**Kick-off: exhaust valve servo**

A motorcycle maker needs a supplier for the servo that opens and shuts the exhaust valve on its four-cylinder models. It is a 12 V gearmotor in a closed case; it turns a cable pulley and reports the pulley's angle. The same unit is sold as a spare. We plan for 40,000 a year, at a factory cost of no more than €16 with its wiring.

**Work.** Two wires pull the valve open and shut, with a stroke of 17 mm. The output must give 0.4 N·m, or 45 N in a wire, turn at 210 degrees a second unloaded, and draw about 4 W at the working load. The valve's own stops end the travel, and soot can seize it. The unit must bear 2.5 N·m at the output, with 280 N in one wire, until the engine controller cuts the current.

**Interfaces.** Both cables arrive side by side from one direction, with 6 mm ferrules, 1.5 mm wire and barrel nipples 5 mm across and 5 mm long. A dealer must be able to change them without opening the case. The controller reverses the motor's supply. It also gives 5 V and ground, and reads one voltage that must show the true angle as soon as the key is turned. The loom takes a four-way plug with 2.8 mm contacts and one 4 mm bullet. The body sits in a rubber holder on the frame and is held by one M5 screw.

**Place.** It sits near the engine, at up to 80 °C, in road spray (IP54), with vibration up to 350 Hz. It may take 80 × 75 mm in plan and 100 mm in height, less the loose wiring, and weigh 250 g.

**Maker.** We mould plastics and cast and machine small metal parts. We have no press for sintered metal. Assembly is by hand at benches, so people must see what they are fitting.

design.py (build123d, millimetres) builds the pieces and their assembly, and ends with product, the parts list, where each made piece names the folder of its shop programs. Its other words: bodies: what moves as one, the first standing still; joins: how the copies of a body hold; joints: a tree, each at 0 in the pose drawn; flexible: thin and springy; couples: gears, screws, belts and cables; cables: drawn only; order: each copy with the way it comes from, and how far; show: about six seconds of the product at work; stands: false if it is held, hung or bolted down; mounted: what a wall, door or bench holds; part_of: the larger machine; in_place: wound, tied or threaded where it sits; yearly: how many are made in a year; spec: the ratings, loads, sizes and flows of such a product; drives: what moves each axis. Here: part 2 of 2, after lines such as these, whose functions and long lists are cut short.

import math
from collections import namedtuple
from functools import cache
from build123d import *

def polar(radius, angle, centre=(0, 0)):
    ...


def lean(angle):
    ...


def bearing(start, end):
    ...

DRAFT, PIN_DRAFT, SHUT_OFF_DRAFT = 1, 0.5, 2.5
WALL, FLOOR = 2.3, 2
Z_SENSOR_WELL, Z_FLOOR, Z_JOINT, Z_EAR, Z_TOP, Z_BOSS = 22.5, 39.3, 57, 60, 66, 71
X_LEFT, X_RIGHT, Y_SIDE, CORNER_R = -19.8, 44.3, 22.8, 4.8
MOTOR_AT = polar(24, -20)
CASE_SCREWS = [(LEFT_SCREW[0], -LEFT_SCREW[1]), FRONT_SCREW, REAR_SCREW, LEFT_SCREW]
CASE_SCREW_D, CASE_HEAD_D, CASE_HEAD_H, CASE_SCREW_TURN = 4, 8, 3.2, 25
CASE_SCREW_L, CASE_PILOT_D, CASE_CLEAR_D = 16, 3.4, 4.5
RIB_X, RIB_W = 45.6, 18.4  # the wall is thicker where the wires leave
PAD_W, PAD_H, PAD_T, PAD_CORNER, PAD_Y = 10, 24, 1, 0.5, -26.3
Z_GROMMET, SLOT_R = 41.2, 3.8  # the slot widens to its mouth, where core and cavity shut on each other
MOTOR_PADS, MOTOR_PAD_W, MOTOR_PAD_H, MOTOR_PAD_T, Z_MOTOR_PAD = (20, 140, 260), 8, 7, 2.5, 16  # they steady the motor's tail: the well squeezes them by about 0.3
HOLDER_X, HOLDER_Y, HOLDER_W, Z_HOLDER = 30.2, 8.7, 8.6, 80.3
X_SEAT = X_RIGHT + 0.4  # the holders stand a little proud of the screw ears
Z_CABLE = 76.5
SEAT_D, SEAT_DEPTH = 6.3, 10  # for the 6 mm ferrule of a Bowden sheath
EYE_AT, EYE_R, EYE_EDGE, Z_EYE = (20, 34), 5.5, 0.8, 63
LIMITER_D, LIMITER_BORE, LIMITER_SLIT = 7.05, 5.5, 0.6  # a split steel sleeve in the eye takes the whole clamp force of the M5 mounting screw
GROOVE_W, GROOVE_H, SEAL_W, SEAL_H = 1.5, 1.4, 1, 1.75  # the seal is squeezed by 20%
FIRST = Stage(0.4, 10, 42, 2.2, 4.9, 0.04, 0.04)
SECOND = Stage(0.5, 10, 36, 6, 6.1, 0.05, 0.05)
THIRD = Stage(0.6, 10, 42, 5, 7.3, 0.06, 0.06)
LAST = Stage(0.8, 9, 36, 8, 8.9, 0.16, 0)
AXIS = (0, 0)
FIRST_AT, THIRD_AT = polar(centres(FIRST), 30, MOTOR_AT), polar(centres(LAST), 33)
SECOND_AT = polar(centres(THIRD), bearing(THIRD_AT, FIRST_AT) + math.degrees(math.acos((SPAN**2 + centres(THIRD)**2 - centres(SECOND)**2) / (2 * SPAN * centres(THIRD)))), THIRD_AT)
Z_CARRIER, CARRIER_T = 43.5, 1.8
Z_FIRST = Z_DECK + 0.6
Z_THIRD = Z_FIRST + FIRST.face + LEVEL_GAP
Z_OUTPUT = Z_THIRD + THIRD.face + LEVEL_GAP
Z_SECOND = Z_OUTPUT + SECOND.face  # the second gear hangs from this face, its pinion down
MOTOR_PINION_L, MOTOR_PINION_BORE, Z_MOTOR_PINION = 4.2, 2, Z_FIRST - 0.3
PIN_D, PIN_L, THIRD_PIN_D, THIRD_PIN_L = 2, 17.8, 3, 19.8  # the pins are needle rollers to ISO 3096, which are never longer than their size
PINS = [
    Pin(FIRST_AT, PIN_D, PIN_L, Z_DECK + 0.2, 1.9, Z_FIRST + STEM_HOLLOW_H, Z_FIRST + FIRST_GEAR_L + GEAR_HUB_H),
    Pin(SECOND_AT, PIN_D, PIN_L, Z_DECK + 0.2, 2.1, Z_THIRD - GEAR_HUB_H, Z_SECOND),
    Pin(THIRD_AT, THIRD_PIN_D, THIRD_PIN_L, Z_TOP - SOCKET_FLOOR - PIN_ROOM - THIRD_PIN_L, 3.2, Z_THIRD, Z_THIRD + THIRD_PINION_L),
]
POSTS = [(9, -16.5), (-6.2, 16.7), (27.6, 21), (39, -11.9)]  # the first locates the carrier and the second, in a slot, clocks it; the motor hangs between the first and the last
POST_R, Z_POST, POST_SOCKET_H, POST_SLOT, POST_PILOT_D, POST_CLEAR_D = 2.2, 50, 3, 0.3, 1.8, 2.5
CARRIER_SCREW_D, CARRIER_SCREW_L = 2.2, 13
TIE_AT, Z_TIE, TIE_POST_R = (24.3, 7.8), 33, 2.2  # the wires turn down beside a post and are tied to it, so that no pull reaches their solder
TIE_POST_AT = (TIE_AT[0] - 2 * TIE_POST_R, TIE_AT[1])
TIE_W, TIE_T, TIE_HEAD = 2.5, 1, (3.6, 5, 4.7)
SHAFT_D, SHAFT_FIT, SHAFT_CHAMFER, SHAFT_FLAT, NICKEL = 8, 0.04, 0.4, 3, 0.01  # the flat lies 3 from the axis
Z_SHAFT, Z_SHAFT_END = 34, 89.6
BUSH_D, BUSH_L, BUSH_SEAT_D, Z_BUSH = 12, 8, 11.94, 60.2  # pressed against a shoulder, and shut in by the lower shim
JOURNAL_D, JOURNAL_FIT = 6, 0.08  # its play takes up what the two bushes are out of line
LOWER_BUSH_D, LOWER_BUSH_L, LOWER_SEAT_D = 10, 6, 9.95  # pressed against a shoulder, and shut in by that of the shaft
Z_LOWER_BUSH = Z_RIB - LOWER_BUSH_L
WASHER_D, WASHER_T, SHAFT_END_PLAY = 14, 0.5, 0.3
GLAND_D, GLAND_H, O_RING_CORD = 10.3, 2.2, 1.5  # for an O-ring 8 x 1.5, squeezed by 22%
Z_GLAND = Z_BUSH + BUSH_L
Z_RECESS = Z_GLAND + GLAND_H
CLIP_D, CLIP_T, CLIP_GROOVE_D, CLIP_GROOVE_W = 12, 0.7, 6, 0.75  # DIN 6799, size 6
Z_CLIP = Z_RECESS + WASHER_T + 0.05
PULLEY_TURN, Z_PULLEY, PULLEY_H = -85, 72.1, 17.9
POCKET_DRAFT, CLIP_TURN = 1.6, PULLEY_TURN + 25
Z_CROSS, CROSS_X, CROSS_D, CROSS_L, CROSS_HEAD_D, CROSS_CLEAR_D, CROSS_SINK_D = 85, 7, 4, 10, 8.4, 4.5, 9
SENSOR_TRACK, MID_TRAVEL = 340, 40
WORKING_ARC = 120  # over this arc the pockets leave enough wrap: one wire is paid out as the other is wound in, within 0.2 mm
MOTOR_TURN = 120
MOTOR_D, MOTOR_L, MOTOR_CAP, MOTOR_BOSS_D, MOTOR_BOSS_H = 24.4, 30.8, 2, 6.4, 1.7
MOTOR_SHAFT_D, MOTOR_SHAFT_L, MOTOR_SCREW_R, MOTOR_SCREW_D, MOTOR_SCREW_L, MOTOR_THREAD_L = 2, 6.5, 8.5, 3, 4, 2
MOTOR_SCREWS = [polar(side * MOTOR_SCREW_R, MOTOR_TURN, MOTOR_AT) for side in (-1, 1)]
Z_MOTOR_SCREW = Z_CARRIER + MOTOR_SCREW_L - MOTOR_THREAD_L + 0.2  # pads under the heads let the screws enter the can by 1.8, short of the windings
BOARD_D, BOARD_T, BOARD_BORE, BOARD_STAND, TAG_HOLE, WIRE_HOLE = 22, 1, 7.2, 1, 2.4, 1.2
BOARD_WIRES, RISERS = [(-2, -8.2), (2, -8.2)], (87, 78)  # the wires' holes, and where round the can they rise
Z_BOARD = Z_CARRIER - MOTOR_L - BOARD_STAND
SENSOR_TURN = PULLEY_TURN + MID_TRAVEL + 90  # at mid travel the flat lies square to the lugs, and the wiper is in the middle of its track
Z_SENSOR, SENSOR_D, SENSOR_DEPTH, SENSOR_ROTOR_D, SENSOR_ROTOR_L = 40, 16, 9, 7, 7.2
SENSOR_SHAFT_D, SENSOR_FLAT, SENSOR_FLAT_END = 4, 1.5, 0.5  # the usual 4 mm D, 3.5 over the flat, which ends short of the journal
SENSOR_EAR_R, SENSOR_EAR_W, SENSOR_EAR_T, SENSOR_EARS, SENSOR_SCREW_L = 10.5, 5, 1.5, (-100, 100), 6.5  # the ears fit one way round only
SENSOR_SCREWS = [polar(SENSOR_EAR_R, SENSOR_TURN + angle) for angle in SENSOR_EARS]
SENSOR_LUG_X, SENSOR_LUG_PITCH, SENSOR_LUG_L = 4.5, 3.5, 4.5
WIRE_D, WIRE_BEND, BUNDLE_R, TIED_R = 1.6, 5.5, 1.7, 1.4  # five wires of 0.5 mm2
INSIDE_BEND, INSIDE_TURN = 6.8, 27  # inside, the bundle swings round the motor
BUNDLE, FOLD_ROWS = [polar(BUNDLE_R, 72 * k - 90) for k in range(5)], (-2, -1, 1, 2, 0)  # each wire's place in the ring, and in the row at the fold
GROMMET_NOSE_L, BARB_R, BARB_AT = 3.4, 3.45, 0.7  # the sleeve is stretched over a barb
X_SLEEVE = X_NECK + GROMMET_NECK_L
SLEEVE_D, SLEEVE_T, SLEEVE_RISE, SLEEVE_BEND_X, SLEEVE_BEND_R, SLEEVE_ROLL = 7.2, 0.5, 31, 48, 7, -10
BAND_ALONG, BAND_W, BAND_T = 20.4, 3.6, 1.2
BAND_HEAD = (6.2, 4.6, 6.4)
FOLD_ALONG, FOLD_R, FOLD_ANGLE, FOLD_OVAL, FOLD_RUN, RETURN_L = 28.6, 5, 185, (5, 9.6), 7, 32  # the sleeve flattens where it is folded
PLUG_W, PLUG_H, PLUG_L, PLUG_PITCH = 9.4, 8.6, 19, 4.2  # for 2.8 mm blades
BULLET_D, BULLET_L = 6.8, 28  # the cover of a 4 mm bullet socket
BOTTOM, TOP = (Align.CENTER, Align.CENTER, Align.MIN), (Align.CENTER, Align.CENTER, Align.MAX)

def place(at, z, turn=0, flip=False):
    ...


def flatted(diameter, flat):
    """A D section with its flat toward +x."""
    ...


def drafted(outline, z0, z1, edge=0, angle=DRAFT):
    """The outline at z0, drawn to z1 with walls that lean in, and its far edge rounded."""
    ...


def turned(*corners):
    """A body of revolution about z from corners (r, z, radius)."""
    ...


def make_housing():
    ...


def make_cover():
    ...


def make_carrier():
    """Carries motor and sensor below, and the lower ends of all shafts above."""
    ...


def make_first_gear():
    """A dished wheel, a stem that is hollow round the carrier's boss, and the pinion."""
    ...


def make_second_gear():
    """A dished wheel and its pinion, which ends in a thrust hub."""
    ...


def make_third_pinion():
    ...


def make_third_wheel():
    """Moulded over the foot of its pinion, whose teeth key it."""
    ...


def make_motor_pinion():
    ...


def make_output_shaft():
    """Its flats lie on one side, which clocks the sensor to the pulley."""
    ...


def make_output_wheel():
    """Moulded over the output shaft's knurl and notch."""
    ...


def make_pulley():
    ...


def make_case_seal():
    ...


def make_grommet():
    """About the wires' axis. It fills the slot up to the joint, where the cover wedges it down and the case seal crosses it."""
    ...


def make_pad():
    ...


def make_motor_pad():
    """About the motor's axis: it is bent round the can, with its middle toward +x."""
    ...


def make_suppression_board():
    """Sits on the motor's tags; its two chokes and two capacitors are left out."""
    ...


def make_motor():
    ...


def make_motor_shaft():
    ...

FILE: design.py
def make_potentiometer():
    """Its mounting face lies on z = 0, and its lugs toward +x."""
    with BuildPart() as body:
        Cylinder(SENSOR_D / 2, SENSOR_DEPTH, align=TOP)
        fillet(body.edges().sort_by(Axis.Z)[0], 0.8)
        with BuildSketch():
            for angle in SENSOR_EARS:
                with Locations(polar(SENSOR_EAR_R / 2, angle)):
                    SlotCenterToCenter(SENSOR_EAR_R, SENSOR_EAR_W, rotation=angle)
            with Locations(*[polar(SENSOR_EAR_R, angle) for angle in SENSOR_EARS]):
                Circle(POST_CLEAR_D / 2 + 0.1, mode=Mode.SUBTRACT)
        extrude(amount=-SENSOR_EAR_T)
        with Locations(*[(SENSOR_LUG_X, k * SENSOR_LUG_PITCH, -SENSOR_DEPTH) for k in (-1, 0, 1)]):
            Box(0.5, 2.2, SENSOR_LUG_L, align=TOP)
        Cylinder(SENSOR_ROTOR_D / 2 + 0.05, SENSOR_ROTOR_L + 0.1, align=TOP, mode=Mode.SUBTRACT)
    return body.part


def make_potentiometer_shaft():
    """It floats in its case, and a leaf spring in its bore bears on the flat; the spring is not drawn."""
    bore = flatted(SENSOR_SHAFT_D, SENSOR_FLAT + NICKEL)
    with BuildPart() as shaft:
        Cylinder(SENSOR_ROTOR_D / 2, SENSOR_ROTOR_L, align=TOP)
        add([drafted(bore, 0, -SENSOR_ROTOR_L, angle=0), drafted(bore, -0.8, 0, angle=-30)], mode=Mode.SUBTRACT)
    return shaft.part


def needle_roller(diameter, length):
    with BuildPart() as pin:
        Cylinder(diameter / 2, length, align=BOTTOM)
        chamfer(pin.edges().filter_by(GeomType.CIRCLE), 0.2)
    return pin.part


def make_gear_pin():
    return needle_roller(PIN_D, PIN_L)


def make_third_gear_pin():
    return needle_roller(THIRD_PIN_D, THIRD_PIN_L)


def sintered_bush(bore, diameter, length):
    with BuildPart() as bush:
        Cylinder(diameter / 2, length, align=BOTTOM)
        Hole(bore / 2)
        chamfer(bush.edges().filter_by(GeomType.CIRCLE), 0.4)
    return bush.part


def make_bush():
    return sintered_bush(SHAFT_D, BUSH_D, BUSH_L)


def make_lower_bush():
    return sintered_bush(JOURNAL_D, LOWER_BUSH_D, LOWER_BUSH_L)


def make_compression_limiter():
    with BuildPart() as limiter:
        Cylinder(LIMITER_D / 2, Z_EYE - Z_JOINT, align=BOTTOM)
        chamfer(limiter.edges().filter_by(GeomType.CIRCLE), 0.15)
        Hole(LIMITER_BORE / 2)
        Box(LIMITER_D, LIMITER_SLIT, Z_EYE - Z_JOINT, align=(Align.MIN, Align.CENTER, Align.MIN), mode=Mode.SUBTRACT)
    return limiter.part


def make_wire_tie():
    """About the carrier's post: it draws the five wires, at +x, against it; its head is behind."""
    with BuildPart() as tie:
        with BuildSketch():
            with Locations((TIE_POST_R, 0)):
                SlotCenterToCenter(2 * TIE_POST_R, 2 * (TIE_POST_R + TIE_T))
                SlotCenterToCenter(2 * TIE_POST_R, 2 * TIE_POST_R, mode=Mode.SUBTRACT)
        extrude(amount=TIE_W / 2, both=True)
        with Locations((-TIE_POST_R - 0.2 - TIE_HEAD[0] / 2, 0, 0)):
            Box(*TIE_HEAD)
    return tie.part


def make_thrust_washer():
    with BuildPart() as washer:
        Cylinder(WASHER_D / 2, WASHER_T, align=BOTTOM)
        Hole(SHAFT_D / 2 + 0.03)
    return washer.part


def make_o_ring():
    with BuildPart() as ring:
        Torus((SHAFT_D + O_RING_CORD) / 2, O_RING_CORD / 2)
    return ring.part


def make_e_clip():
    with BuildPart() as clip:
        with BuildSketch():
            Circle(CLIP_D / 2)
            Circle(CLIP_GROOVE_D / 2, mode=Mode.SUBTRACT)
            Polygon((0, -2.6), (2, -2.6), (CLIP_D / 2, -2.9), (CLIP_D / 2, 2.9), (2, 2.6), (0, 2.6), align=None, mode=Mode.SUBTRACT)
            with PolarLocations(CLIP_GROOVE_D / 2 - 0.4, 2, 122, 232):  # reliefs between its three tongues
                Circle(1.7, mode=Mode.SUBTRACT)
        extrude(amount=CLIP_T)
    return clip.part


def pan_screw(diameter, length, head_d, head_h, point):
    """A cross-recessed pan head screw."""
    r, head = diameter / 2, head_d / 2
    with BuildPart() as screw:
        add(turned((0, -length, 0), (r - 0.2 * diameter, -length, 0), (r, point - length, 0), (r, 0, 0), (head, 0, 0.08 * head_h), (head, 0.88 * head_h, 0.55 * head_h), (0.3 * head, head_h, 0), (0, head_h, 0)))
        for plane in (Plane.XZ, Plane.YZ):
            with BuildSketch(plane):
                Polygon((-0.15 * head, 0.25 * head_h), (0.15 * head, 0.25 * head_h), (0.58 * head, head_h), (-0.58 * head, head_h), align=None)
            extrude(amount=0.06 * head_d, both=True, mode=Mode.SUBTRACT)
    return screw.part


def make_case_screw():
    return pan_screw(CASE_SCREW_D, CASE_SCREW_L, CASE_HEAD_D, CASE_HEAD_H, 1.2)


def make_carrier_screw():
    return pan_screw(CARRIER_SCREW_D, CARRIER_SCREW_L, 4.2, 1.8, 1.7)


def make_sensor_screw():
    return pan_screw(CARRIER_SCREW_D, SENSOR_SCREW_L, 4.2, 1.8, 1.7)


def make_motor_screw():
    return pan_screw(MOTOR_SCREW_D, MOTOR_SCREW_L, 5.6, 2.4, 0.4)


def make_cross_screw():
    """Countersunk, with a T20 socket; its origin is the middle of its top face."""
    r, head, cone = CROSS_D / 2, CROSS_HEAD_D / 2, CROSS_SINK_D / 2
    with BuildPart() as screw:
        add(turned((0, -CROSS_L, 0), (r - 0.4, -CROSS_L, 0), (r, 0.4 - CROSS_L, 0), (r, r - cone, 0), (head, head - cone, 0), (head, 0, 0), (0, 0, 0)))
        with BuildSketch() as socket:
            Circle(2)
            with PolarLocations(2.2, 6, 15):
                Circle(0.78, mode=Mode.SUBTRACT)
            fillet(socket.vertices(), 0.15)
        extrude(amount=-1.7, mode=Mode.SUBTRACT)
    return screw.part


# ---- The harness's frames: x runs along the bundle
ENTRY = Plane((RIB_X, 0, Z_GROMMET))
BEND_END = Vector(SLEEVE_BEND_X + SLEEVE_BEND_R * math.sin(math.radians(SLEEVE_RISE)), 0, Z_GROMMET + SLEEVE_BEND_R * (1 - math.cos(math.radians(SLEEVE_RISE))))
RISE = Location(BEND_END, (0, -SLEEVE_RISE, 0))
BAND = RISE * Pos(BAND_ALONG, 0, 0) * Rot(SLEEVE_ROLL, 0, 0)
PLUG = Plane((53.2, 1.5, 29.5), x_dir=(0.93, 0.1, -0.46), z_dir=(-0.31, -0.53, -0.79)).location
BULLET = Plane((55.2, -12.7, 37.7), z_dir=(-0.6, -0.64, -0.48)).location
PLUG_WAYS = [(x * PLUG_PITCH / 2, y * PLUG_PITCH / 2) for x in (-1, 1) for y in (-1, 1)]


def in_fold(angle, along=0):
    """The bundle's frame, seen from the band: that far round the fold, and then straight on."""
    return Pos(FOLD_ALONG, FOLD_R, 0) * Rot(0, 0, angle) * Pos(along, -FOLD_R, 0)


def sleeve_form(inset):
    """About the band: the sleeve leaves the grommet, rises, is folded flat and comes back behind itself."""
    with BuildSketch(Plane.YZ) as round_section:
        Circle(SLEEVE_D / 2 - inset)
    with BuildSketch(Plane.YZ) as oval_section:
        Ellipse(FOLD_OVAL[0] / 2 - inset, FOLD_OVAL[1] / 2 - inset)
    ring, oval = round_section.sketch.face(), oval_section.sketch.face()
    with BuildLine(Plane.XZ) as path:
        Line((X_SLEEVE, Z_GROMMET), (SLEEVE_BEND_X, Z_GROMMET))
        bend = JernArc((SLEEVE_BEND_X, Z_GROMMET), (1, 0), SLEEVE_BEND_R, SLEEVE_RISE)
        PolarLine(bend @ 1, BAND_ALONG + FOLD_ALONG - FOLD_RUN, SLEEVE_RISE)
    with BuildPart() as form:
        sweep(BAND.inverse() * Pos(X_SLEEVE, 0, Z_GROMMET) * ring, BAND.inverse() * path.line)
        loft([in_fold(0, -FOLD_RUN) * ring, in_fold(0) * oval])
        revolve(in_fold(0) * oval, Axis((FOLD_ALONG, FOLD_R, 0), (0, 0, 1)), FOLD_ANGLE)
        loft([in_fold(FOLD_ANGLE) * oval, in_fold(FOLD_ANGLE, FOLD_RUN) * ring])
        extrude(in_fold(FOLD_ANGLE, FOLD_RUN) * ring, RETURN_L - FOLD_RUN)
    return form.part


def make_sleeve():
    with BuildPart() as sleeve:
        add(sleeve_form(0))
        add(sleeve_form(SLEEVE_T), mode=Mode.SUBTRACT)
    return sleeve.part


def make_band():
    """A cable tie round both legs of the sleeve, its head behind."""
    span = 2 * FOLD_R + FOLD_ALONG * lean(180 - FOLD_ANGLE)
    with BuildPart() as band:
        with BuildSketch(Plane.YZ):
            with Locations((span / 2, 0)):
                SlotCenterToCenter(span, SLEEVE_D + 2 * BAND_T)
                SlotCenterToCenter(span, SLEEVE_D, mode=Mode.SUBTRACT)
        extrude(amount=BAND_W / 2, both=True)
        fillet(band.edges().filter_by(Plane.YZ), 0.25)
        with Locations((0, span + (SLEEVE_D + BAND_HEAD[1]) / 2, 0)):
            Box(*BAND_HEAD)
    return band.part


def make_plug():
    """The wires enter at z = 0; the latch lies toward +x."""
    with BuildPart() as plug:
        with BuildSketch():
            RectangleRounded(PLUG_W, PLUG_H + 0.8, 0.6)
        extrude(amount=PLUG_L)
        with BuildSketch(Plane.XY.offset(0.8)):  # grip collar
            RectangleRounded(PLUG_W + 1.4, PLUG_H + 2.2, 0.8)
        extrude(amount=1.6)
        with BuildSketch(Plane.XZ):  # latch, with its thumb pad
            x = PLUG_W / 2
            Polygon((x - 0.5, 1.5), (x + 3.8, 1.5), (x + 3.8, 5), (x + 1.3, 5), (x + 1.3, PLUG_L - 1), (x - 0.5, PLUG_L - 1), (x - 0.5, PLUG_L - 4), (x + 0.4, PLUG_L - 4), (x + 0.4, 4), (x - 0.5, 4), align=None)
        extrude(amount=2.2, both=True)
        with Locations(*PLUG_WAYS):
            Box(3.5, 2.8, PLUG_L - 1, align=BOTTOM, mode=Mode.SUBTRACT)
            Box(3.2, 1.4, PLUG_L, align=BOTTOM, mode=Mode.SUBTRACT)  # mouths for 2.8 mm blades
        with Locations(*[(x, y + 1.4, PLUG_L - 7) for x, y in PLUG_WAYS]):
            Box(1.6, 1.4, 6, align=BOTTOM, mode=Mode.SUBTRACT)  # the contacts' lances catch behind these steps
    return plug.part


def make_plug_contact():
    with BuildPart() as contact:
        with Locations((0, 0, 3)):
            Cylinder(1.1, 7, align=BOTTOM)  # crimp barrel
        with Locations((0, 0, PLUG_L - 1)):
            Box(3.45, 2.7, 8.5, align=TOP)
            Box(2.9, 0.6, 7, align=TOP, mode=Mode.SUBTRACT)
        with BuildSketch(Plane.YZ):  # lance
            Polygon((1.6, PLUG_L - 6.95), (1.85, PLUG_L - 6.95), (1.35, PLUG_L - 2), (1.1, PLUG_L - 2), align=None)
        extrude(amount=0.6, both=True)
    return contact.part


def make_bullet_socket():
    """For a 4 mm bullet."""
    with BuildPart() as socket:
        add(turned((0, 4, 0), (1.4, 4, 0), (1.4, 11, 0), (2.4, 13, 0), (2.4, BULLET_L - 6, 0), (2, BULLET_L - 6, 0), (2, 14, 0), (0, 14, 0)))
    return socket.part


def make_bullet_cover():
    r = BULLET_D / 2
    with BuildPart() as cover:
        add(turned((1.1, 0, 0), (r, 0, 0.8), (r, 9, 0), (r - 0.2, 11, 0), (r - 0.2, BULLET_L - 6.3, 0), (r + 0.1, BULLET_L - 6, 0), (r + 0.1, BULLET_L, 0),
                   (r - 0.5, BULLET_L, 0), (r - 0.5, BULLET_L - 5.5, 0), (2.35, BULLET_L - 6, 0), (2.35, 2, 0), (1.1, 1.2, 0)))
    return cover.part


# ---- Where things stand
def meshed(turn, at, teeth, mate_at, mate_teeth):
    """The turn of a mate that puts one of its gaps opposite a tooth."""
    way = bearing(at, mate_at)
    return way + 180 - 180 / mate_teeth + (way - turn) * teeth / mate_teeth


THIRD_TURN = meshed(PULLEY_TURN, AXIS, LAST.wheel, THIRD_AT, LAST.pinion)
SECOND_TURN = meshed(THIRD_TURN, THIRD_AT, THIRD.wheel, SECOND_AT, THIRD.pinion)
FIRST_TURN = meshed(SECOND_TURN, SECOND_AT, SECOND.wheel, FIRST_AT, SECOND.pinion)
PINION_TURN = meshed(FIRST_TURN, FIRST_AT, FIRST.wheel, MOTOR_AT, FIRST.pinion)
BOARD = place(MOTOR_AT, Z_BOARD, MOTOR_TURN, flip=True)
SENSOR = place(AXIS, Z_SENSOR, SENSOR_TURN)
TIED = place(TIE_AT, Z_TIE, -INSIDE_TURN) * Rot(0, -90, 0)  # the bundle's frame at the tie: x points up


def way(frame, direction):
    return list(Vector(direction).normalized().transform(Plane(frame).reverse_transform, is_direction=True))


def stop(frame, point, direction):
    """One place on a wire's way, given in that frame."""
    return ["case", list((frame * Pos(*point)).position), way(frame, direction)]


def from_tie(k):
    """Wire k up through the tie, over to the level of the grommet, and round the motor."""
    y, z = (v * TIED_R / BUNDLE_R for v in BUNDLE[k])
    level = place(polar(INSIDE_BEND, -INSIDE_TURN, TIE_AT), Z_GROMMET, -INSIDE_TURN)
    swing = place(polar(INSIDE_BEND + 2, -90 - INSIDE_TURN, (X_RIGHT - WALL - 0.5, INSIDE_BEND + 2)), Z_GROMMET, -INSIDE_TURN)
    return [*[stop(TIED, (side * TIE_W / 2, y, z), (1, 0, 0)) for side in (-1, 1)], stop(level, (0, y, z), (1, 0, 0)), stop(swing, (0, *BUNDLE[k]), (1, 0, 0))]


def through_sleeve(k):
    """Wire k from the grommet's inner face to the sleeve's end: the five lie in a ring, and in a row at the fold."""
    (y, z), row = BUNDLE[k], WIRE_D * FOLD_ROWS[k]
    return [
        stop(Pos(X_RIGHT - WALL - 0.5, 0, Z_GROMMET), (0, y, z), (1, 0, 0)),
        stop(Pos(X_SLEEVE + GROMMET_NOSE_L - 1, 0, Z_GROMMET), (0, y, z), (1, 0, 0)),
        stop(RISE, (1.9 + z / 5, y * TIED_R / BUNDLE_R, z * TIED_R / BUNDLE_R - 0.8), (1, 0, 0)),
        stop(BAND * in_fold(0, -FOLD_RUN - 3), (0, y, z), (1, 0, 0)),
        *[stop(BAND * in_fold(FOLD_ANGLE * part / 4), (0, 0, row), (1, 0, 0)) for part in range(5)],
        stop(BAND * in_fold(FOLD_ANGLE, FOLD_RUN + 3), (0, y, z), (1, 0, 0)),
        stop(BAND * in_fold(FOLD_ANGLE, RETURN_L), (0, y, z), (1, 0, 0)),
    ]


def from_board(hole, angle):
    """A motor wire: out of its hole in the board, across the floor of the well, and up between can and well."""
    start = (BOARD * Pos(*hole, BOARD_T)).position
    riser = polar(MOTOR_D / 2 + WIRE_D / 2 + 0.1, angle, MOTOR_AT)
    frame, run = Pos(start) * Rot(0, 0, bearing(tuple(start), riser)), math.dist(tuple(start)[:2], riser)
    return [
        stop(frame, (0, 0, 0), (0, 0, -1)),
        stop(frame, (WIRE_BEND, 0, -WIRE_BEND), (1, 0, 0)),
        stop(frame, (run - WIRE_BEND, 0, -WIRE_BEND), (1, 0, 0)),
        stop(frame, (run, 0, 0), (0, 0, 1)),
        stop(place(riser, Z_SENSOR_WELL + WALL, angle), (0.5, 0, 0), (0.15, 0, 1)),
    ]


def from_sensor(lug, k):
    """A sensor wire: from its lug, along the floor of the well to where it turns up into the tie."""
    z_lug = 0.9 - SENSOR_DEPTH - SENSOR_LUG_L
    x, _, z = (TIED * Pos(-TIE_W / 2, *(v * TIED_R / BUNDLE_R for v in BUNDLE[k]))).position
    return [
        stop(SENSOR, (SENSOR_LUG_X + 0.25, lug * SENSOR_LUG_PITCH, z_lug), (1, 0, 0)),
        stop(Pos(x - WIRE_BEND, TIE_AT[1] + 1 + lug * WIRE_D, z - WIRE_BEND), (0, 0, 0), (1, 0, 0)),
    ]


def to_contact(k):
    return [stop(PLUG, (*PLUG_WAYS[k], 0), (0, 0, 1)), stop(PLUG, (*PLUG_WAYS[k], 3), (0, 0, 1))]


CABLES = [{"d": WIRE_D, "finish": finish, "through": inside + from_tie(k) + through_sleeve(k) + outside} for k, finish, inside, outside in [
    (4, "#1c1c1c plastic", from_board(BOARD_WIRES[1], RISERS[0]), to_contact(2)),  # motor
    (0, "#a5823c plastic", from_board(BOARD_WIRES[0], RISERS[1]), to_contact(3)),  # motor
    (1, "#7d6a34 plastic", from_sensor(1, 1), [stop(Pos(60.6, 3.3, 41), (0, 0, 0), (-0.45, -0.2, -0.87)), *to_contact(1)]),  # sensor 5 V
    (3, "#2b3440 plastic", from_sensor(-1, 3), [stop(Pos(51.6, 6.3, 38.5), (0, 0, 0), (-0.45, -0.1, -0.9)), *to_contact(0)]),  # sensor ground
    (2, "#e6d9c3 plastic", from_sensor(0, 2), [stop(Pos(59, -1.5, 40.7), (0, 0, 0), (-0.3, -0.92, -0.25)), stop(BULLET, (0, 0, 0), (0, 0, 1)), stop(BULLET, (0, 0, 4), (0, 0, 1))]),  # wiper
]]

if __name__ == "__main__":
    case_screw, carrier_screw, motor_screw, sensor_screw = make_case_screw(), make_carrier_screw(), make_motor_screw(), make_sensor_screw()
    gear_pin, thrust_washer, plug_contact, motor_pad = make_gear_pin(), make_thrust_washer(), make_plug_contact(), make_motor_pad()
    assembly = Compound(children=[
        Location() * make_housing(),  # Housing-1
        Location() * make_cover(),  # Cover-1
        Location() * make_carrier(),  # Carrier-1
        place(AXIS, Z_JOINT + GROOVE_H - SEAL_H) * make_case_seal(),  # Case seal-1
        *[place(at, Z_EAR, CASE_SCREW_TURN) * case_screw for at in CASE_SCREWS],  # Case screw
        *[place(at, Z_CARRIER, flip=True) * carrier_screw for at in POSTS],  # Carrier screw
        Location((MOTOR_AT[0], PAD_Y, Z_JOINT), (90 + DRAFT, 0, 0)) * Pos(0, -PAD_H / 2, 0) * make_pad(),  # Pad-1
        place(MOTOR_AT, Z_CARRIER, MOTOR_TURN) * make_motor(),  # Motor-1
        place(MOTOR_AT, Z_CARRIER) * make_motor_shaft(),  # Motor shaft-1
        *[place(at, Z_MOTOR_SCREW) * motor_screw for at in MOTOR_SCREWS],  # Motor screw
        *[place(MOTOR_AT, Z_MOTOR_PAD, angle) * motor_pad for angle in MOTOR_PADS],  # Motor pad
        BOARD * make_suppression_board(),  # Suppression board-1
        place(MOTOR_AT, Z_MOTOR_PINION, PINION_TURN) * make_motor_pinion(),  # Motor pinion-1
        *[place(pin.at, pin.z) * gear_pin for pin in PINS[:2]],  # Gear pin
        place(THIRD_AT, PINS[2].z) * make_third_gear_pin(),  # Third gear pin-1
        place(FIRST_AT, Z_FIRST, FIRST_TURN) * make_first_gear(),  # First gear-1
        place(SECOND_AT, Z_SECOND, SECOND_TURN, flip=True) * make_second_gear(),  # Second gear-1
        place(THIRD_AT, Z_THIRD, THIRD_TURN) * make_third_wheel(),  # Third wheel-1
        place(THIRD_AT, Z_THIRD, THIRD_TURN) * make_third_pinion(),  # Third pinion-1
        place(AXIS, Z_OUTPUT, PULLEY_TURN) * make_output_wheel(),  # Output wheel-1
        place(AXIS, Z_SHAFT, PULLEY_TURN) * make_output_shaft(),  # Output shaft-1
        place(AXIS, Z_BUSH) * make_bush(),  # Bush-1
        place(AXIS, Z_LOWER_BUSH) * make_lower_bush(),  # Lower bush-1
        place(EYE_AT, Z_JOINT, -90) * make_compression_limiter(),  # Compression limiter-1
        *[place(AXIS, z) * thrust_washer for z in (Z_BUSH - WASHER_T, Z_RECESS)],  # Thrust washer
        place(AXIS, Z_GLAND + GLAND_H / 2) * make_o_ring(),  # O-ring-1
        place(AXIS, Z_CLIP, CLIP_TURN) * make_e_clip(),  # E-clip-1
        place(AXIS, Z_PULLEY, PULLEY_TURN) * make_pulley(),  # Pulley-1
        place(AXIS, Z_CROSS, PULLEY_TURN) * Location((CROSS_X, 0, 0), (0, 90, 0)) * make_cross_screw(),  # Cross screw-1
        SENSOR * make_potentiometer(),  # Potentiometer-1
        place(AXIS, Z_SENSOR, PULLEY_TURN) * make_potentiometer_shaft(),  # Potentiometer shaft-1
        *[place(at, Z_SENSOR - SENSOR_EAR_T, flip=True) * sensor_screw for at in SENSOR_SCREWS],  # Sensor screw
        place(TIE_POST_AT, Z_TIE) * make_wire_tie(),  # Wire tie-1
        ENTRY.location * make_grommet(),  # Grommet-1
        BAND * make_sleeve(),  # Sleeve-1
        BAND * make_band(),  # Band-1
        PLUG * make_plug(),  # Plug-1
        *[PLUG * Pos(*way) * plug_contact for way in PLUG_WAYS],  # Plug contact
        BULLET * make_bullet_socket(),  # Bullet socket-1
        BULLET * make_bullet_cover(),  # Bullet cover-1
    ])

MOTOR = "small brushed DC motor 370, 12 V, 9000 rpm, 1.5 A at stall"
SENSOR_NAME = f"hollow-shaft rotary potentiometer 16 mm, 7.5k linear, {SENSOR_TRACK} degree track without stops, for a 4 mm D shaft, two ears"
PBT = {"material": "PBT-GF30", "finish": "#2f3335 plastic"}
YELLOW_ZINC = "#c9a866 brass"
product = {
    "name": "Exhaust valve servo",
    "yearly": 40000,
    "pieces": {
        "Housing": {"folder": "housing", **PBT},
        "Cover": {"folder": "cover", **PBT},
        "Carrier": {"folder": "carrier", **PBT},
        "Case seal": {"folder": "case_seal", "material": "rubber NBR", "finish": "black rubber"},
        "Grommet": {"folder": "grommet", "material": "rubber CR", "finish": "#2c3032 rubber"},
        "Pad": {"folder": "pad", "material": "rubber EPDM", "finish": "#2e3032 rubber"},
        "Motor pad": {"folder": "motor_pad", "material": "rubber NBR", "finish": "black rubber"},
        "Motor pinion": {"folder": "motor_pinion", "material": "brass C360", "finish": "brass"},
        "First gear": {"folder": "first_gear", "material": "acetal (POM)", "finish": "white plastic"},
        "Second gear": {"folder": "second_gear", "material": "PPA-GF30", "finish": "light grey plastic"},
        "Third wheel": {"folder": "third_wheel", "material": "PPA-GF30", "finish": "#e9e3cc plastic"},
        "Third pinion": {"folder": "third_pinion", "material": "brass C360", "finish": "brass"},
        "Output wheel": {"folder": "output_wheel", "material": "PPA-GF30", "finish": "#e9e3cc plastic"},
        "Output shaft": {"folder": "output_shaft", "material": "free-cutting steel 11SMnPb30", "finish": "nickel",
                         "threads": [{"male": False, "d": CROSS_D, "pitch": 0.7, "from": [SHAFT_FLAT, 0, Z_CROSS - Z_SHAFT], "to": [-SHAFT_D / 2, 0, Z_CROSS - Z_SHAFT]}]},
        "Pulley": {"folder": "pulley", "material": "zinc", "finish": "#4c4c4a paint"},
        "Suppression board": {"folder": "suppression_board", "material": "FR4", "finish": "green"},
        "Motor": {"bought": MOTOR, "material": "steel", "finish": "zinc steel", "grams": 50,
                  "threads": [{"male": False, "d": MOTOR_SCREW_D, "pitch": 0.5, "from": [x, 0, 0], "to": [x, 0, -MOTOR_THREAD_L]} for x in (-MOTOR_SCREW_R, MOTOR_SCREW_R)]},
        "Motor shaft": {"bought": MOTOR, "material": "steel", "finish": "steel", "grams": 1},
        "Potentiometer": {"bought": SENSOR_NAME, "material": "PBT", "finish": "black plastic", "grams": 4},
        "Potentiometer shaft": {"bought": SENSOR_NAME, "material": "PBT", "finish": "light grey plastic", "grams": 0.4},
        "Gear pin": {"bought": "needle roller 2 x 17.8, flat ends, G2, gauge 0/-0.002, length h13, ISO 3096", "material": "hardened steel, 60 HRC", "finish": "ground steel", "grams": 0.44},
        "Third gear pin": {"bought": "needle roller 3 x 19.8, flat ends, G2, gauge 0/-0.002, length h13, ISO 3096", "material": "hardened steel, 60 HRC", "finish": "ground steel", "grams": 1.1},
        "Compression limiter": {"bought": "split compression limiter for M5, 7 x 6", "material": "spring steel, zinc flake", "finish": "zinc steel", "grams": 0.7},
        "Lower bush": {"bought": "sintered bronze bush 6 x 10 x 6", "material": "sintered bronze SINT-A50, oil-soaked", "finish": "bronze, brass-coloured", "grams": 2},
        "Bush": {"bought": "sintered bronze bush 8 x 12 x 8", "material": "sintered bronze SINT-A50, oil-soaked", "finish": "bronze, brass-coloured", "grams": 3.32},
        "Thrust washer": {"bought": "shim ring 8 x 14 x 0.5, stainless steel, DIN 988", "material": "stainless steel strip", "finish": "steel", "grams": 0.41},
        "O-ring": {"bought": "ORING 8x1.5", "material": "rubber NBR"},
        "E-clip": {"bought": "DIN6799 6", "material": "stainless spring steel", "finish": "steel"},
        "Case screw": {"bought": "thread-forming screw for plastics 4 x 16, pan head, cross recess, yellow zinc", "material": "zinc-plated steel", "finish": YELLOW_ZINC, "grams": 2.3,
                       "threads": [{"male": True, "d": CASE_SCREW_D, "pitch": -1.8, "from": [0, 0, 0], "to": [0, 0, -CASE_SCREW_L]}]},
        "Carrier screw": {"bought": "TAPPING 2.2x13"},
        "Sensor screw": {"bought": "TAPPING 2.2x6.5"},
        "Motor screw": {"bought": "pan head screw M3 x 4, cross recess, ISO 7045, thread lock", "material": "zinc-plated steel", "finish": "zinc steel", "grams": 0.6,
                        "threads": [{"male": True, "d": MOTOR_SCREW_D, "pitch": 0.5, "from": [0, 0, 0], "to": [0, 0, -MOTOR_SCREW_L]}]},
        "Cross screw": {"bought": "countersunk six-lobe screw M4 x 10, T20, yellow zinc, thread lock", "material": "zinc-plated steel", "finish": "#b3a872 brass", "grams": 1.2,
                        "threads": [{"male": True, "d": CROSS_D, "pitch": 0.7, "from": [0, 0, -2.6], "to": [0, 0, -CROSS_L]}]},
        "Sleeve": {"bought": "PVC harness sleeving 6 x 0.5, 105 long", "material": "soft PVC", "finish": "#17191b gloss plastic", "grams": 1.5, "flexible": True},
        "Band": {"bought": "nylon cable tie, 3.6 wide, drawn round both legs and cut off", "material": "pa66", "finish": "#d3dade plastic", "grams": 0.4, "flexible": True},
        "Wire tie": {"bought": "cable tie 2.5 x 100, heat-stabilised nylon, 80 N", "material": "pa66", "finish": "natural white nylon", "grams": 0.15, "flexible": True},
        "Plug": {"bought": "4-way latching plug housing for 2.8 mm blades, 12 V 10 A", "material": "pa66", "finish": "#ddd6bd translucent plastic", "grams": 1.3},
        "Plug contact": {"bought": "crimp receptacle for a 2.8 mm blade, 0.5 mm2, 10 A", "material": "brass", "finish": "brass", "grams": 0.3},

        "Bullet socket": {"bought": "crimp socket terminal for a 4 mm bullet, 0.5 mm2", "material": "brass", "finish": "brass", "grams": 0.7},
        "Bullet cover": {"bought": "insulating cover for a 4 mm bullet socket", "material": "soft PVC", "finish": "#9aa572 translucent plastic", "grams": 0.6},
    },
    "bodies": {
        "case": ["Housing-1"],
        "output": ["Pulley-1", "Cross screw-1", "Output shaft-1", "Output wheel-1", "E-clip-1", "Potentiometer shaft-1"],
        "third gear": ["Third wheel-1", "Third pinion-1"],
        "second gear": ["Second gear-1"],
        "first gear": ["First gear-1"],
        "rotor": ["Motor shaft-1", "Motor pinion-1"],
    },
    "joins": [
        ["Bush-1", "Cover-1", "press"],
        ["Compression limiter-1", "Cover-1", "press"],
        ["Case seal-1", "Cover-1", "press"],  # by its pips
        *[[copy, "Carrier-1", "press"] for copy in ("Lower bush-1", "Gear pin-1", "Gear pin-2", "Third gear pin-1")],
        ["Motor pinion-1", "Motor shaft-1", "press"],
        ["Third wheel-1", "Third pinion-1", "overmould"],
        ["Output wheel-1", "Output shaft-1", "overmould"],
        ["E-clip-1", "Output shaft-1", "snap"],
        ["Suppression board-1", "Motor-1", "solder"],
        ["Pad-1", "Housing-1", "glue"],  # by its self-adhesive back
        *[[f"Motor pad-{k}", "Motor-1", "glue"] for k in (1, 2, 3)],
        ["Sleeve-1", "Grommet-1", "press"],  # stretched over the grommet's barb
        ["Band-1", "Sleeve-1", "tie"],  # its own ratchet holds it; strap and head are drawn as one closed loop
        ["Wire tie-1", "Carrier-1", "tie"],
        *[[f"Plug contact-{k}", "Plug-1", "snap"] for k in (1, 2, 3, 4)],
        ["Bullet cover-1", "Bullet socket-1", "press"],  # stretched over the socket
    ],
    "joints": [
        # unhooked, the pulley turns all round; hooked up, the valve's stops keep it within the working arc
        {"name": "pulley", "type": "hinge", "on": "case", "moves": "output", "at": [0, 0, Z_CABLE], "axis": [0, 0, 1]},
        {"name": "third gear", "type": "hinge", "on": "case", "moves": "third gear", "at": [*THIRD_AT, Z_THIRD], "axis": [0, 0, 1]},
        {"name": "second gear", "type": "hinge", "on": "case", "moves": "second gear", "at": [*SECOND_AT, Z_SECOND], "axis": [0, 0, 1]},
        {"name": "first gear", "type": "hinge", "on": "case", "moves": "first gear", "at": [*FIRST_AT, Z_FIRST], "axis": [0, 0, 1]},
        {"name": "rotor", "type": "hinge", "on": "case", "moves": "rotor", "at": [*MOTOR_AT, Z_CARRIER], "axis": [0, 0, 1]},
    ],
    "couples": [
        {"follows": "third gear", "drive": "pulley", "ratio": -LAST.wheel / LAST.pinion, "between": ["Third pinion-1", "Output wheel-1"]},
        {"follows": "second gear", "drive": "third gear", "ratio": -THIRD.wheel / THIRD.pinion, "between": ["Second gear-1", "Third wheel-1"]},
        {"follows": "first gear", "drive": "second gear", "ratio": -SECOND.wheel / SECOND.pinion, "between": ["First gear-1", "Second gear-1"]},
        {"follows": "rotor", "drive": "first gear", "ratio": -FIRST.wheel / FIRST.pinion, "between": ["Motor pinion-1", "First gear-1"]},
    ],
    # 2.4 mN m x 254 x 0.65 = 0.4 N m; 15 mN m at stall gives 2.5 N m; 9000 rpm / 254 = 210 degrees a second without load
    "drives": [{"joint": "pulley", "by": ["Motor-1", "Motor shaft-1"], "rated": 0.4, "peak": 2.5, "speed": 210, "brake": False}],
    # Supply: 12 V, reversed by the engine controller's bridge, 0.15 A idle and 1.5 A at stall, through plug ways 3 and 4 and the
    # suppression board to the motor. 5 V and ground from the controller, 0.7 mA, through plug ways 2 and 1 to the ends of the
    # potentiometer's track; its wiper returns through the bullet socket. Fuse, stall cut-out and ignition switch are the
    # motorcycle's; there is no brake.
    "cables": CABLES,  # soldered to board and lugs, crimped in the contacts; solder and stripped ends are not drawn
    "order": [
        {"put": ["Housing-1"]},
        {"group": "output", "steps": [
            {"put": ["Output shaft-1"]},
            {"put": ["Output wheel-1"], "from": [0, 0, -1], "travel": 32}]},  # moulded on the shaft, not pushed on
        {"group": "third gear", "steps": [
            {"put": ["Third pinion-1"]},
            {"put": ["Third wheel-1"], "from": [0, 0, -1], "travel": 8}]},  # moulded on the pinion, not pushed on
        {"group": "motor", "steps": [
            {"put": ["Motor-1", "Motor shaft-1"]},
            {"put": ["Motor pinion-1"], "from": [0, 0, 1], "travel": 10},
            {"put": ["Suppression board-1"], "from": [0, 0, -1], "travel": 10},
            *[{"put": [f"Motor pad-{k}"], "from": [*polar(1, angle), 0], "travel": 10} for k, angle in enumerate(MOTOR_PADS, 1)]]},
        {"group": "cover", "steps": [
            {"put": ["Cover-1"]},
            {"put": ["Bush-1", "Case seal-1"], "from": [0, 0, -1], "travel": 25},
            {"put": ["Compression limiter-1"], "from": [0, 0, 1], "travel": 15}]},
        # built upright on the carrier, in a nest that also backs the output shaft's tip; every mesh is in view
        {"group": "works", "steps": [
            {"put": ["Carrier-1"]},
            {"put": ["Lower bush-1", "Gear pin-1", "Gear pin-2", "Third gear pin-1"], "from": [0, 0, 1], "travel": 25},
            {"put": ["@motor"], "from": [0, 0, -1], "travel": 25},
            {"put": ["Motor screw-1", "Motor screw-2"], "from": [0, 0, 1], "travel": 25},
            {"put": ["First gear-1"], "from": [0, 0, 1], "travel": 25},
            {"put": ["@third gear"], "from": [0, 0, 1], "travel": 25},
            {"put": ["Second gear-1"], "from": [0, 0, 1], "travel": 25},
            {"put": ["@output"], "from": [0, 0, 1], "travel": 35},  # teeth and pins are greased; the grease is not drawn
            {"put": ["Thrust washer-1"], "from": [0, 0, 1], "travel": 35},
            {"put": ["@cover"], "from": [0, 0, 1], "travel": 45},  # the shaft leads it in, then the posts, and last the pins
            {"put": ["O-ring-1"], "from": [0, 0, 1], "travel": 25},
            {"put": ["Thrust washer-2"], "from": [0, 0, 1], "travel": 25},
            {"put": ["E-clip-1"], "from": [*polar(-1, CLIP_TURN), 0], "travel": 20},
            {"put": [f"Carrier screw-{k}" for k in (1, 2, 3, 4)], "from": [0, 0, -1], "travel": 50},
            {"put": ["Potentiometer-1", "Potentiometer shaft-1"], "from": [0, 0, -1], "travel": 35},  # onto the D in view, then turned to its bosses
            {"put": ["Sensor screw-1", "Sensor screw-2"], "from": [0, 0, -1], "travel": 40},
            {"put": ["Grommet-1"], "from": [1, 0, 0], "travel": 15},  # drawn along the wires; it goes in and comes out with the works
            {"put": ["Wire tie-1"], "in_place": "tied"}]},
        {"put": ["@works"], "from": [0, 0, 1], "travel": 55},
        {"put": [f"Case screw-{k}" for k in (1, 2, 3, 4)], "from": [0, 0, 1], "travel": 30},
        {"put": ["Pulley-1"], "from": [0, 0, 1], "travel": 25},
        {"put": ["Cross screw-1"], "from": [*polar(1, PULLEY_TURN), 0], "travel": 20},
        {"put": ["Pad-1"], "from": [0, -1, 0], "travel": 10},
        {"put": ["Sleeve-1"], "in_place": "threaded"},
        {"put": ["Band-1"], "in_place": "tied"},
        {"put": ["Plug-1"], "from": way(PLUG, (0, 0, 1)), "travel": 10},
        {"put": [f"Plug contact-{k}" for k in (1, 2, 3, 4)], "from": way(PLUG, (0, 0, -1)), "travel": 18.5},
        {"put": ["Bullet cover-1"], "from": way(BULLET, (0, 0, 1)), "travel": 10},
        {"put": ["Bullet socket-1"], "from": way(BULLET, (0, 0, 1)), "travel": 25},  # crimped on its wire, and the cover is drawn over it
    ],
    "show": [
        {"move": {"pulley": MID_TRAVEL - WORKING_ARC / 2}, "seconds": 0.8},
        {"move": {"pulley": MID_TRAVEL + WORKING_ARC / 2}, "seconds": 1.6},
        {"move": {"pulley": MID_TRAVEL - WORKING_ARC / 2}, "seconds": 1.6},
        {"move": {"pulley": MID_TRAVEL + WORKING_ARC / 4}, "seconds": 1.2},
        {"move": {"pulley": 0}, "seconds": 0.8},
    ],
    "stands": False,
    "mounted": ["Housing-1", "Cover-1"],  # in the frame's rubber holder, and by the cover's eye
    "part_of": "motorcycle",
    "spec": {
        "grams": 200,
        "volts": 12,
        "watts": 4,
        "ip": 54,
        "use": "vehicle, outdoor",
        "loads": [
            {"joint": "pulley", "newton_metres": 0.4},
            {"on": "Pulley-1", "newtons": 45, "way": [1, 0, 0], "at": [0, HOLDER_Y, Z_CABLE]},  # the wire's pull
            {"on": "Cover-1", "newtons": 45, "way": [-1, 0, 0], "at": [X_SEAT - SEAT_DEPTH, HOLDER_Y + SEAT_D / 3, Z_CABLE]},  # the sheath's push
            # the same for the moment that the motor stalls on a stop or a seized valve
            {"joint": "pulley", "newton_metres": 2.5},
            {"on": "Pulley-1", "newtons": 280, "way": [1, 0, 0], "at": [0, HOLDER_Y, Z_CABLE]},
            {"on": "Cover-1", "newtons": 280, "way": [-1, 0, 0], "at": [X_SEAT - SEAT_DEPTH, HOLDER_Y + SEAT_D / 3, Z_CABLE]},
        ],
    },
}
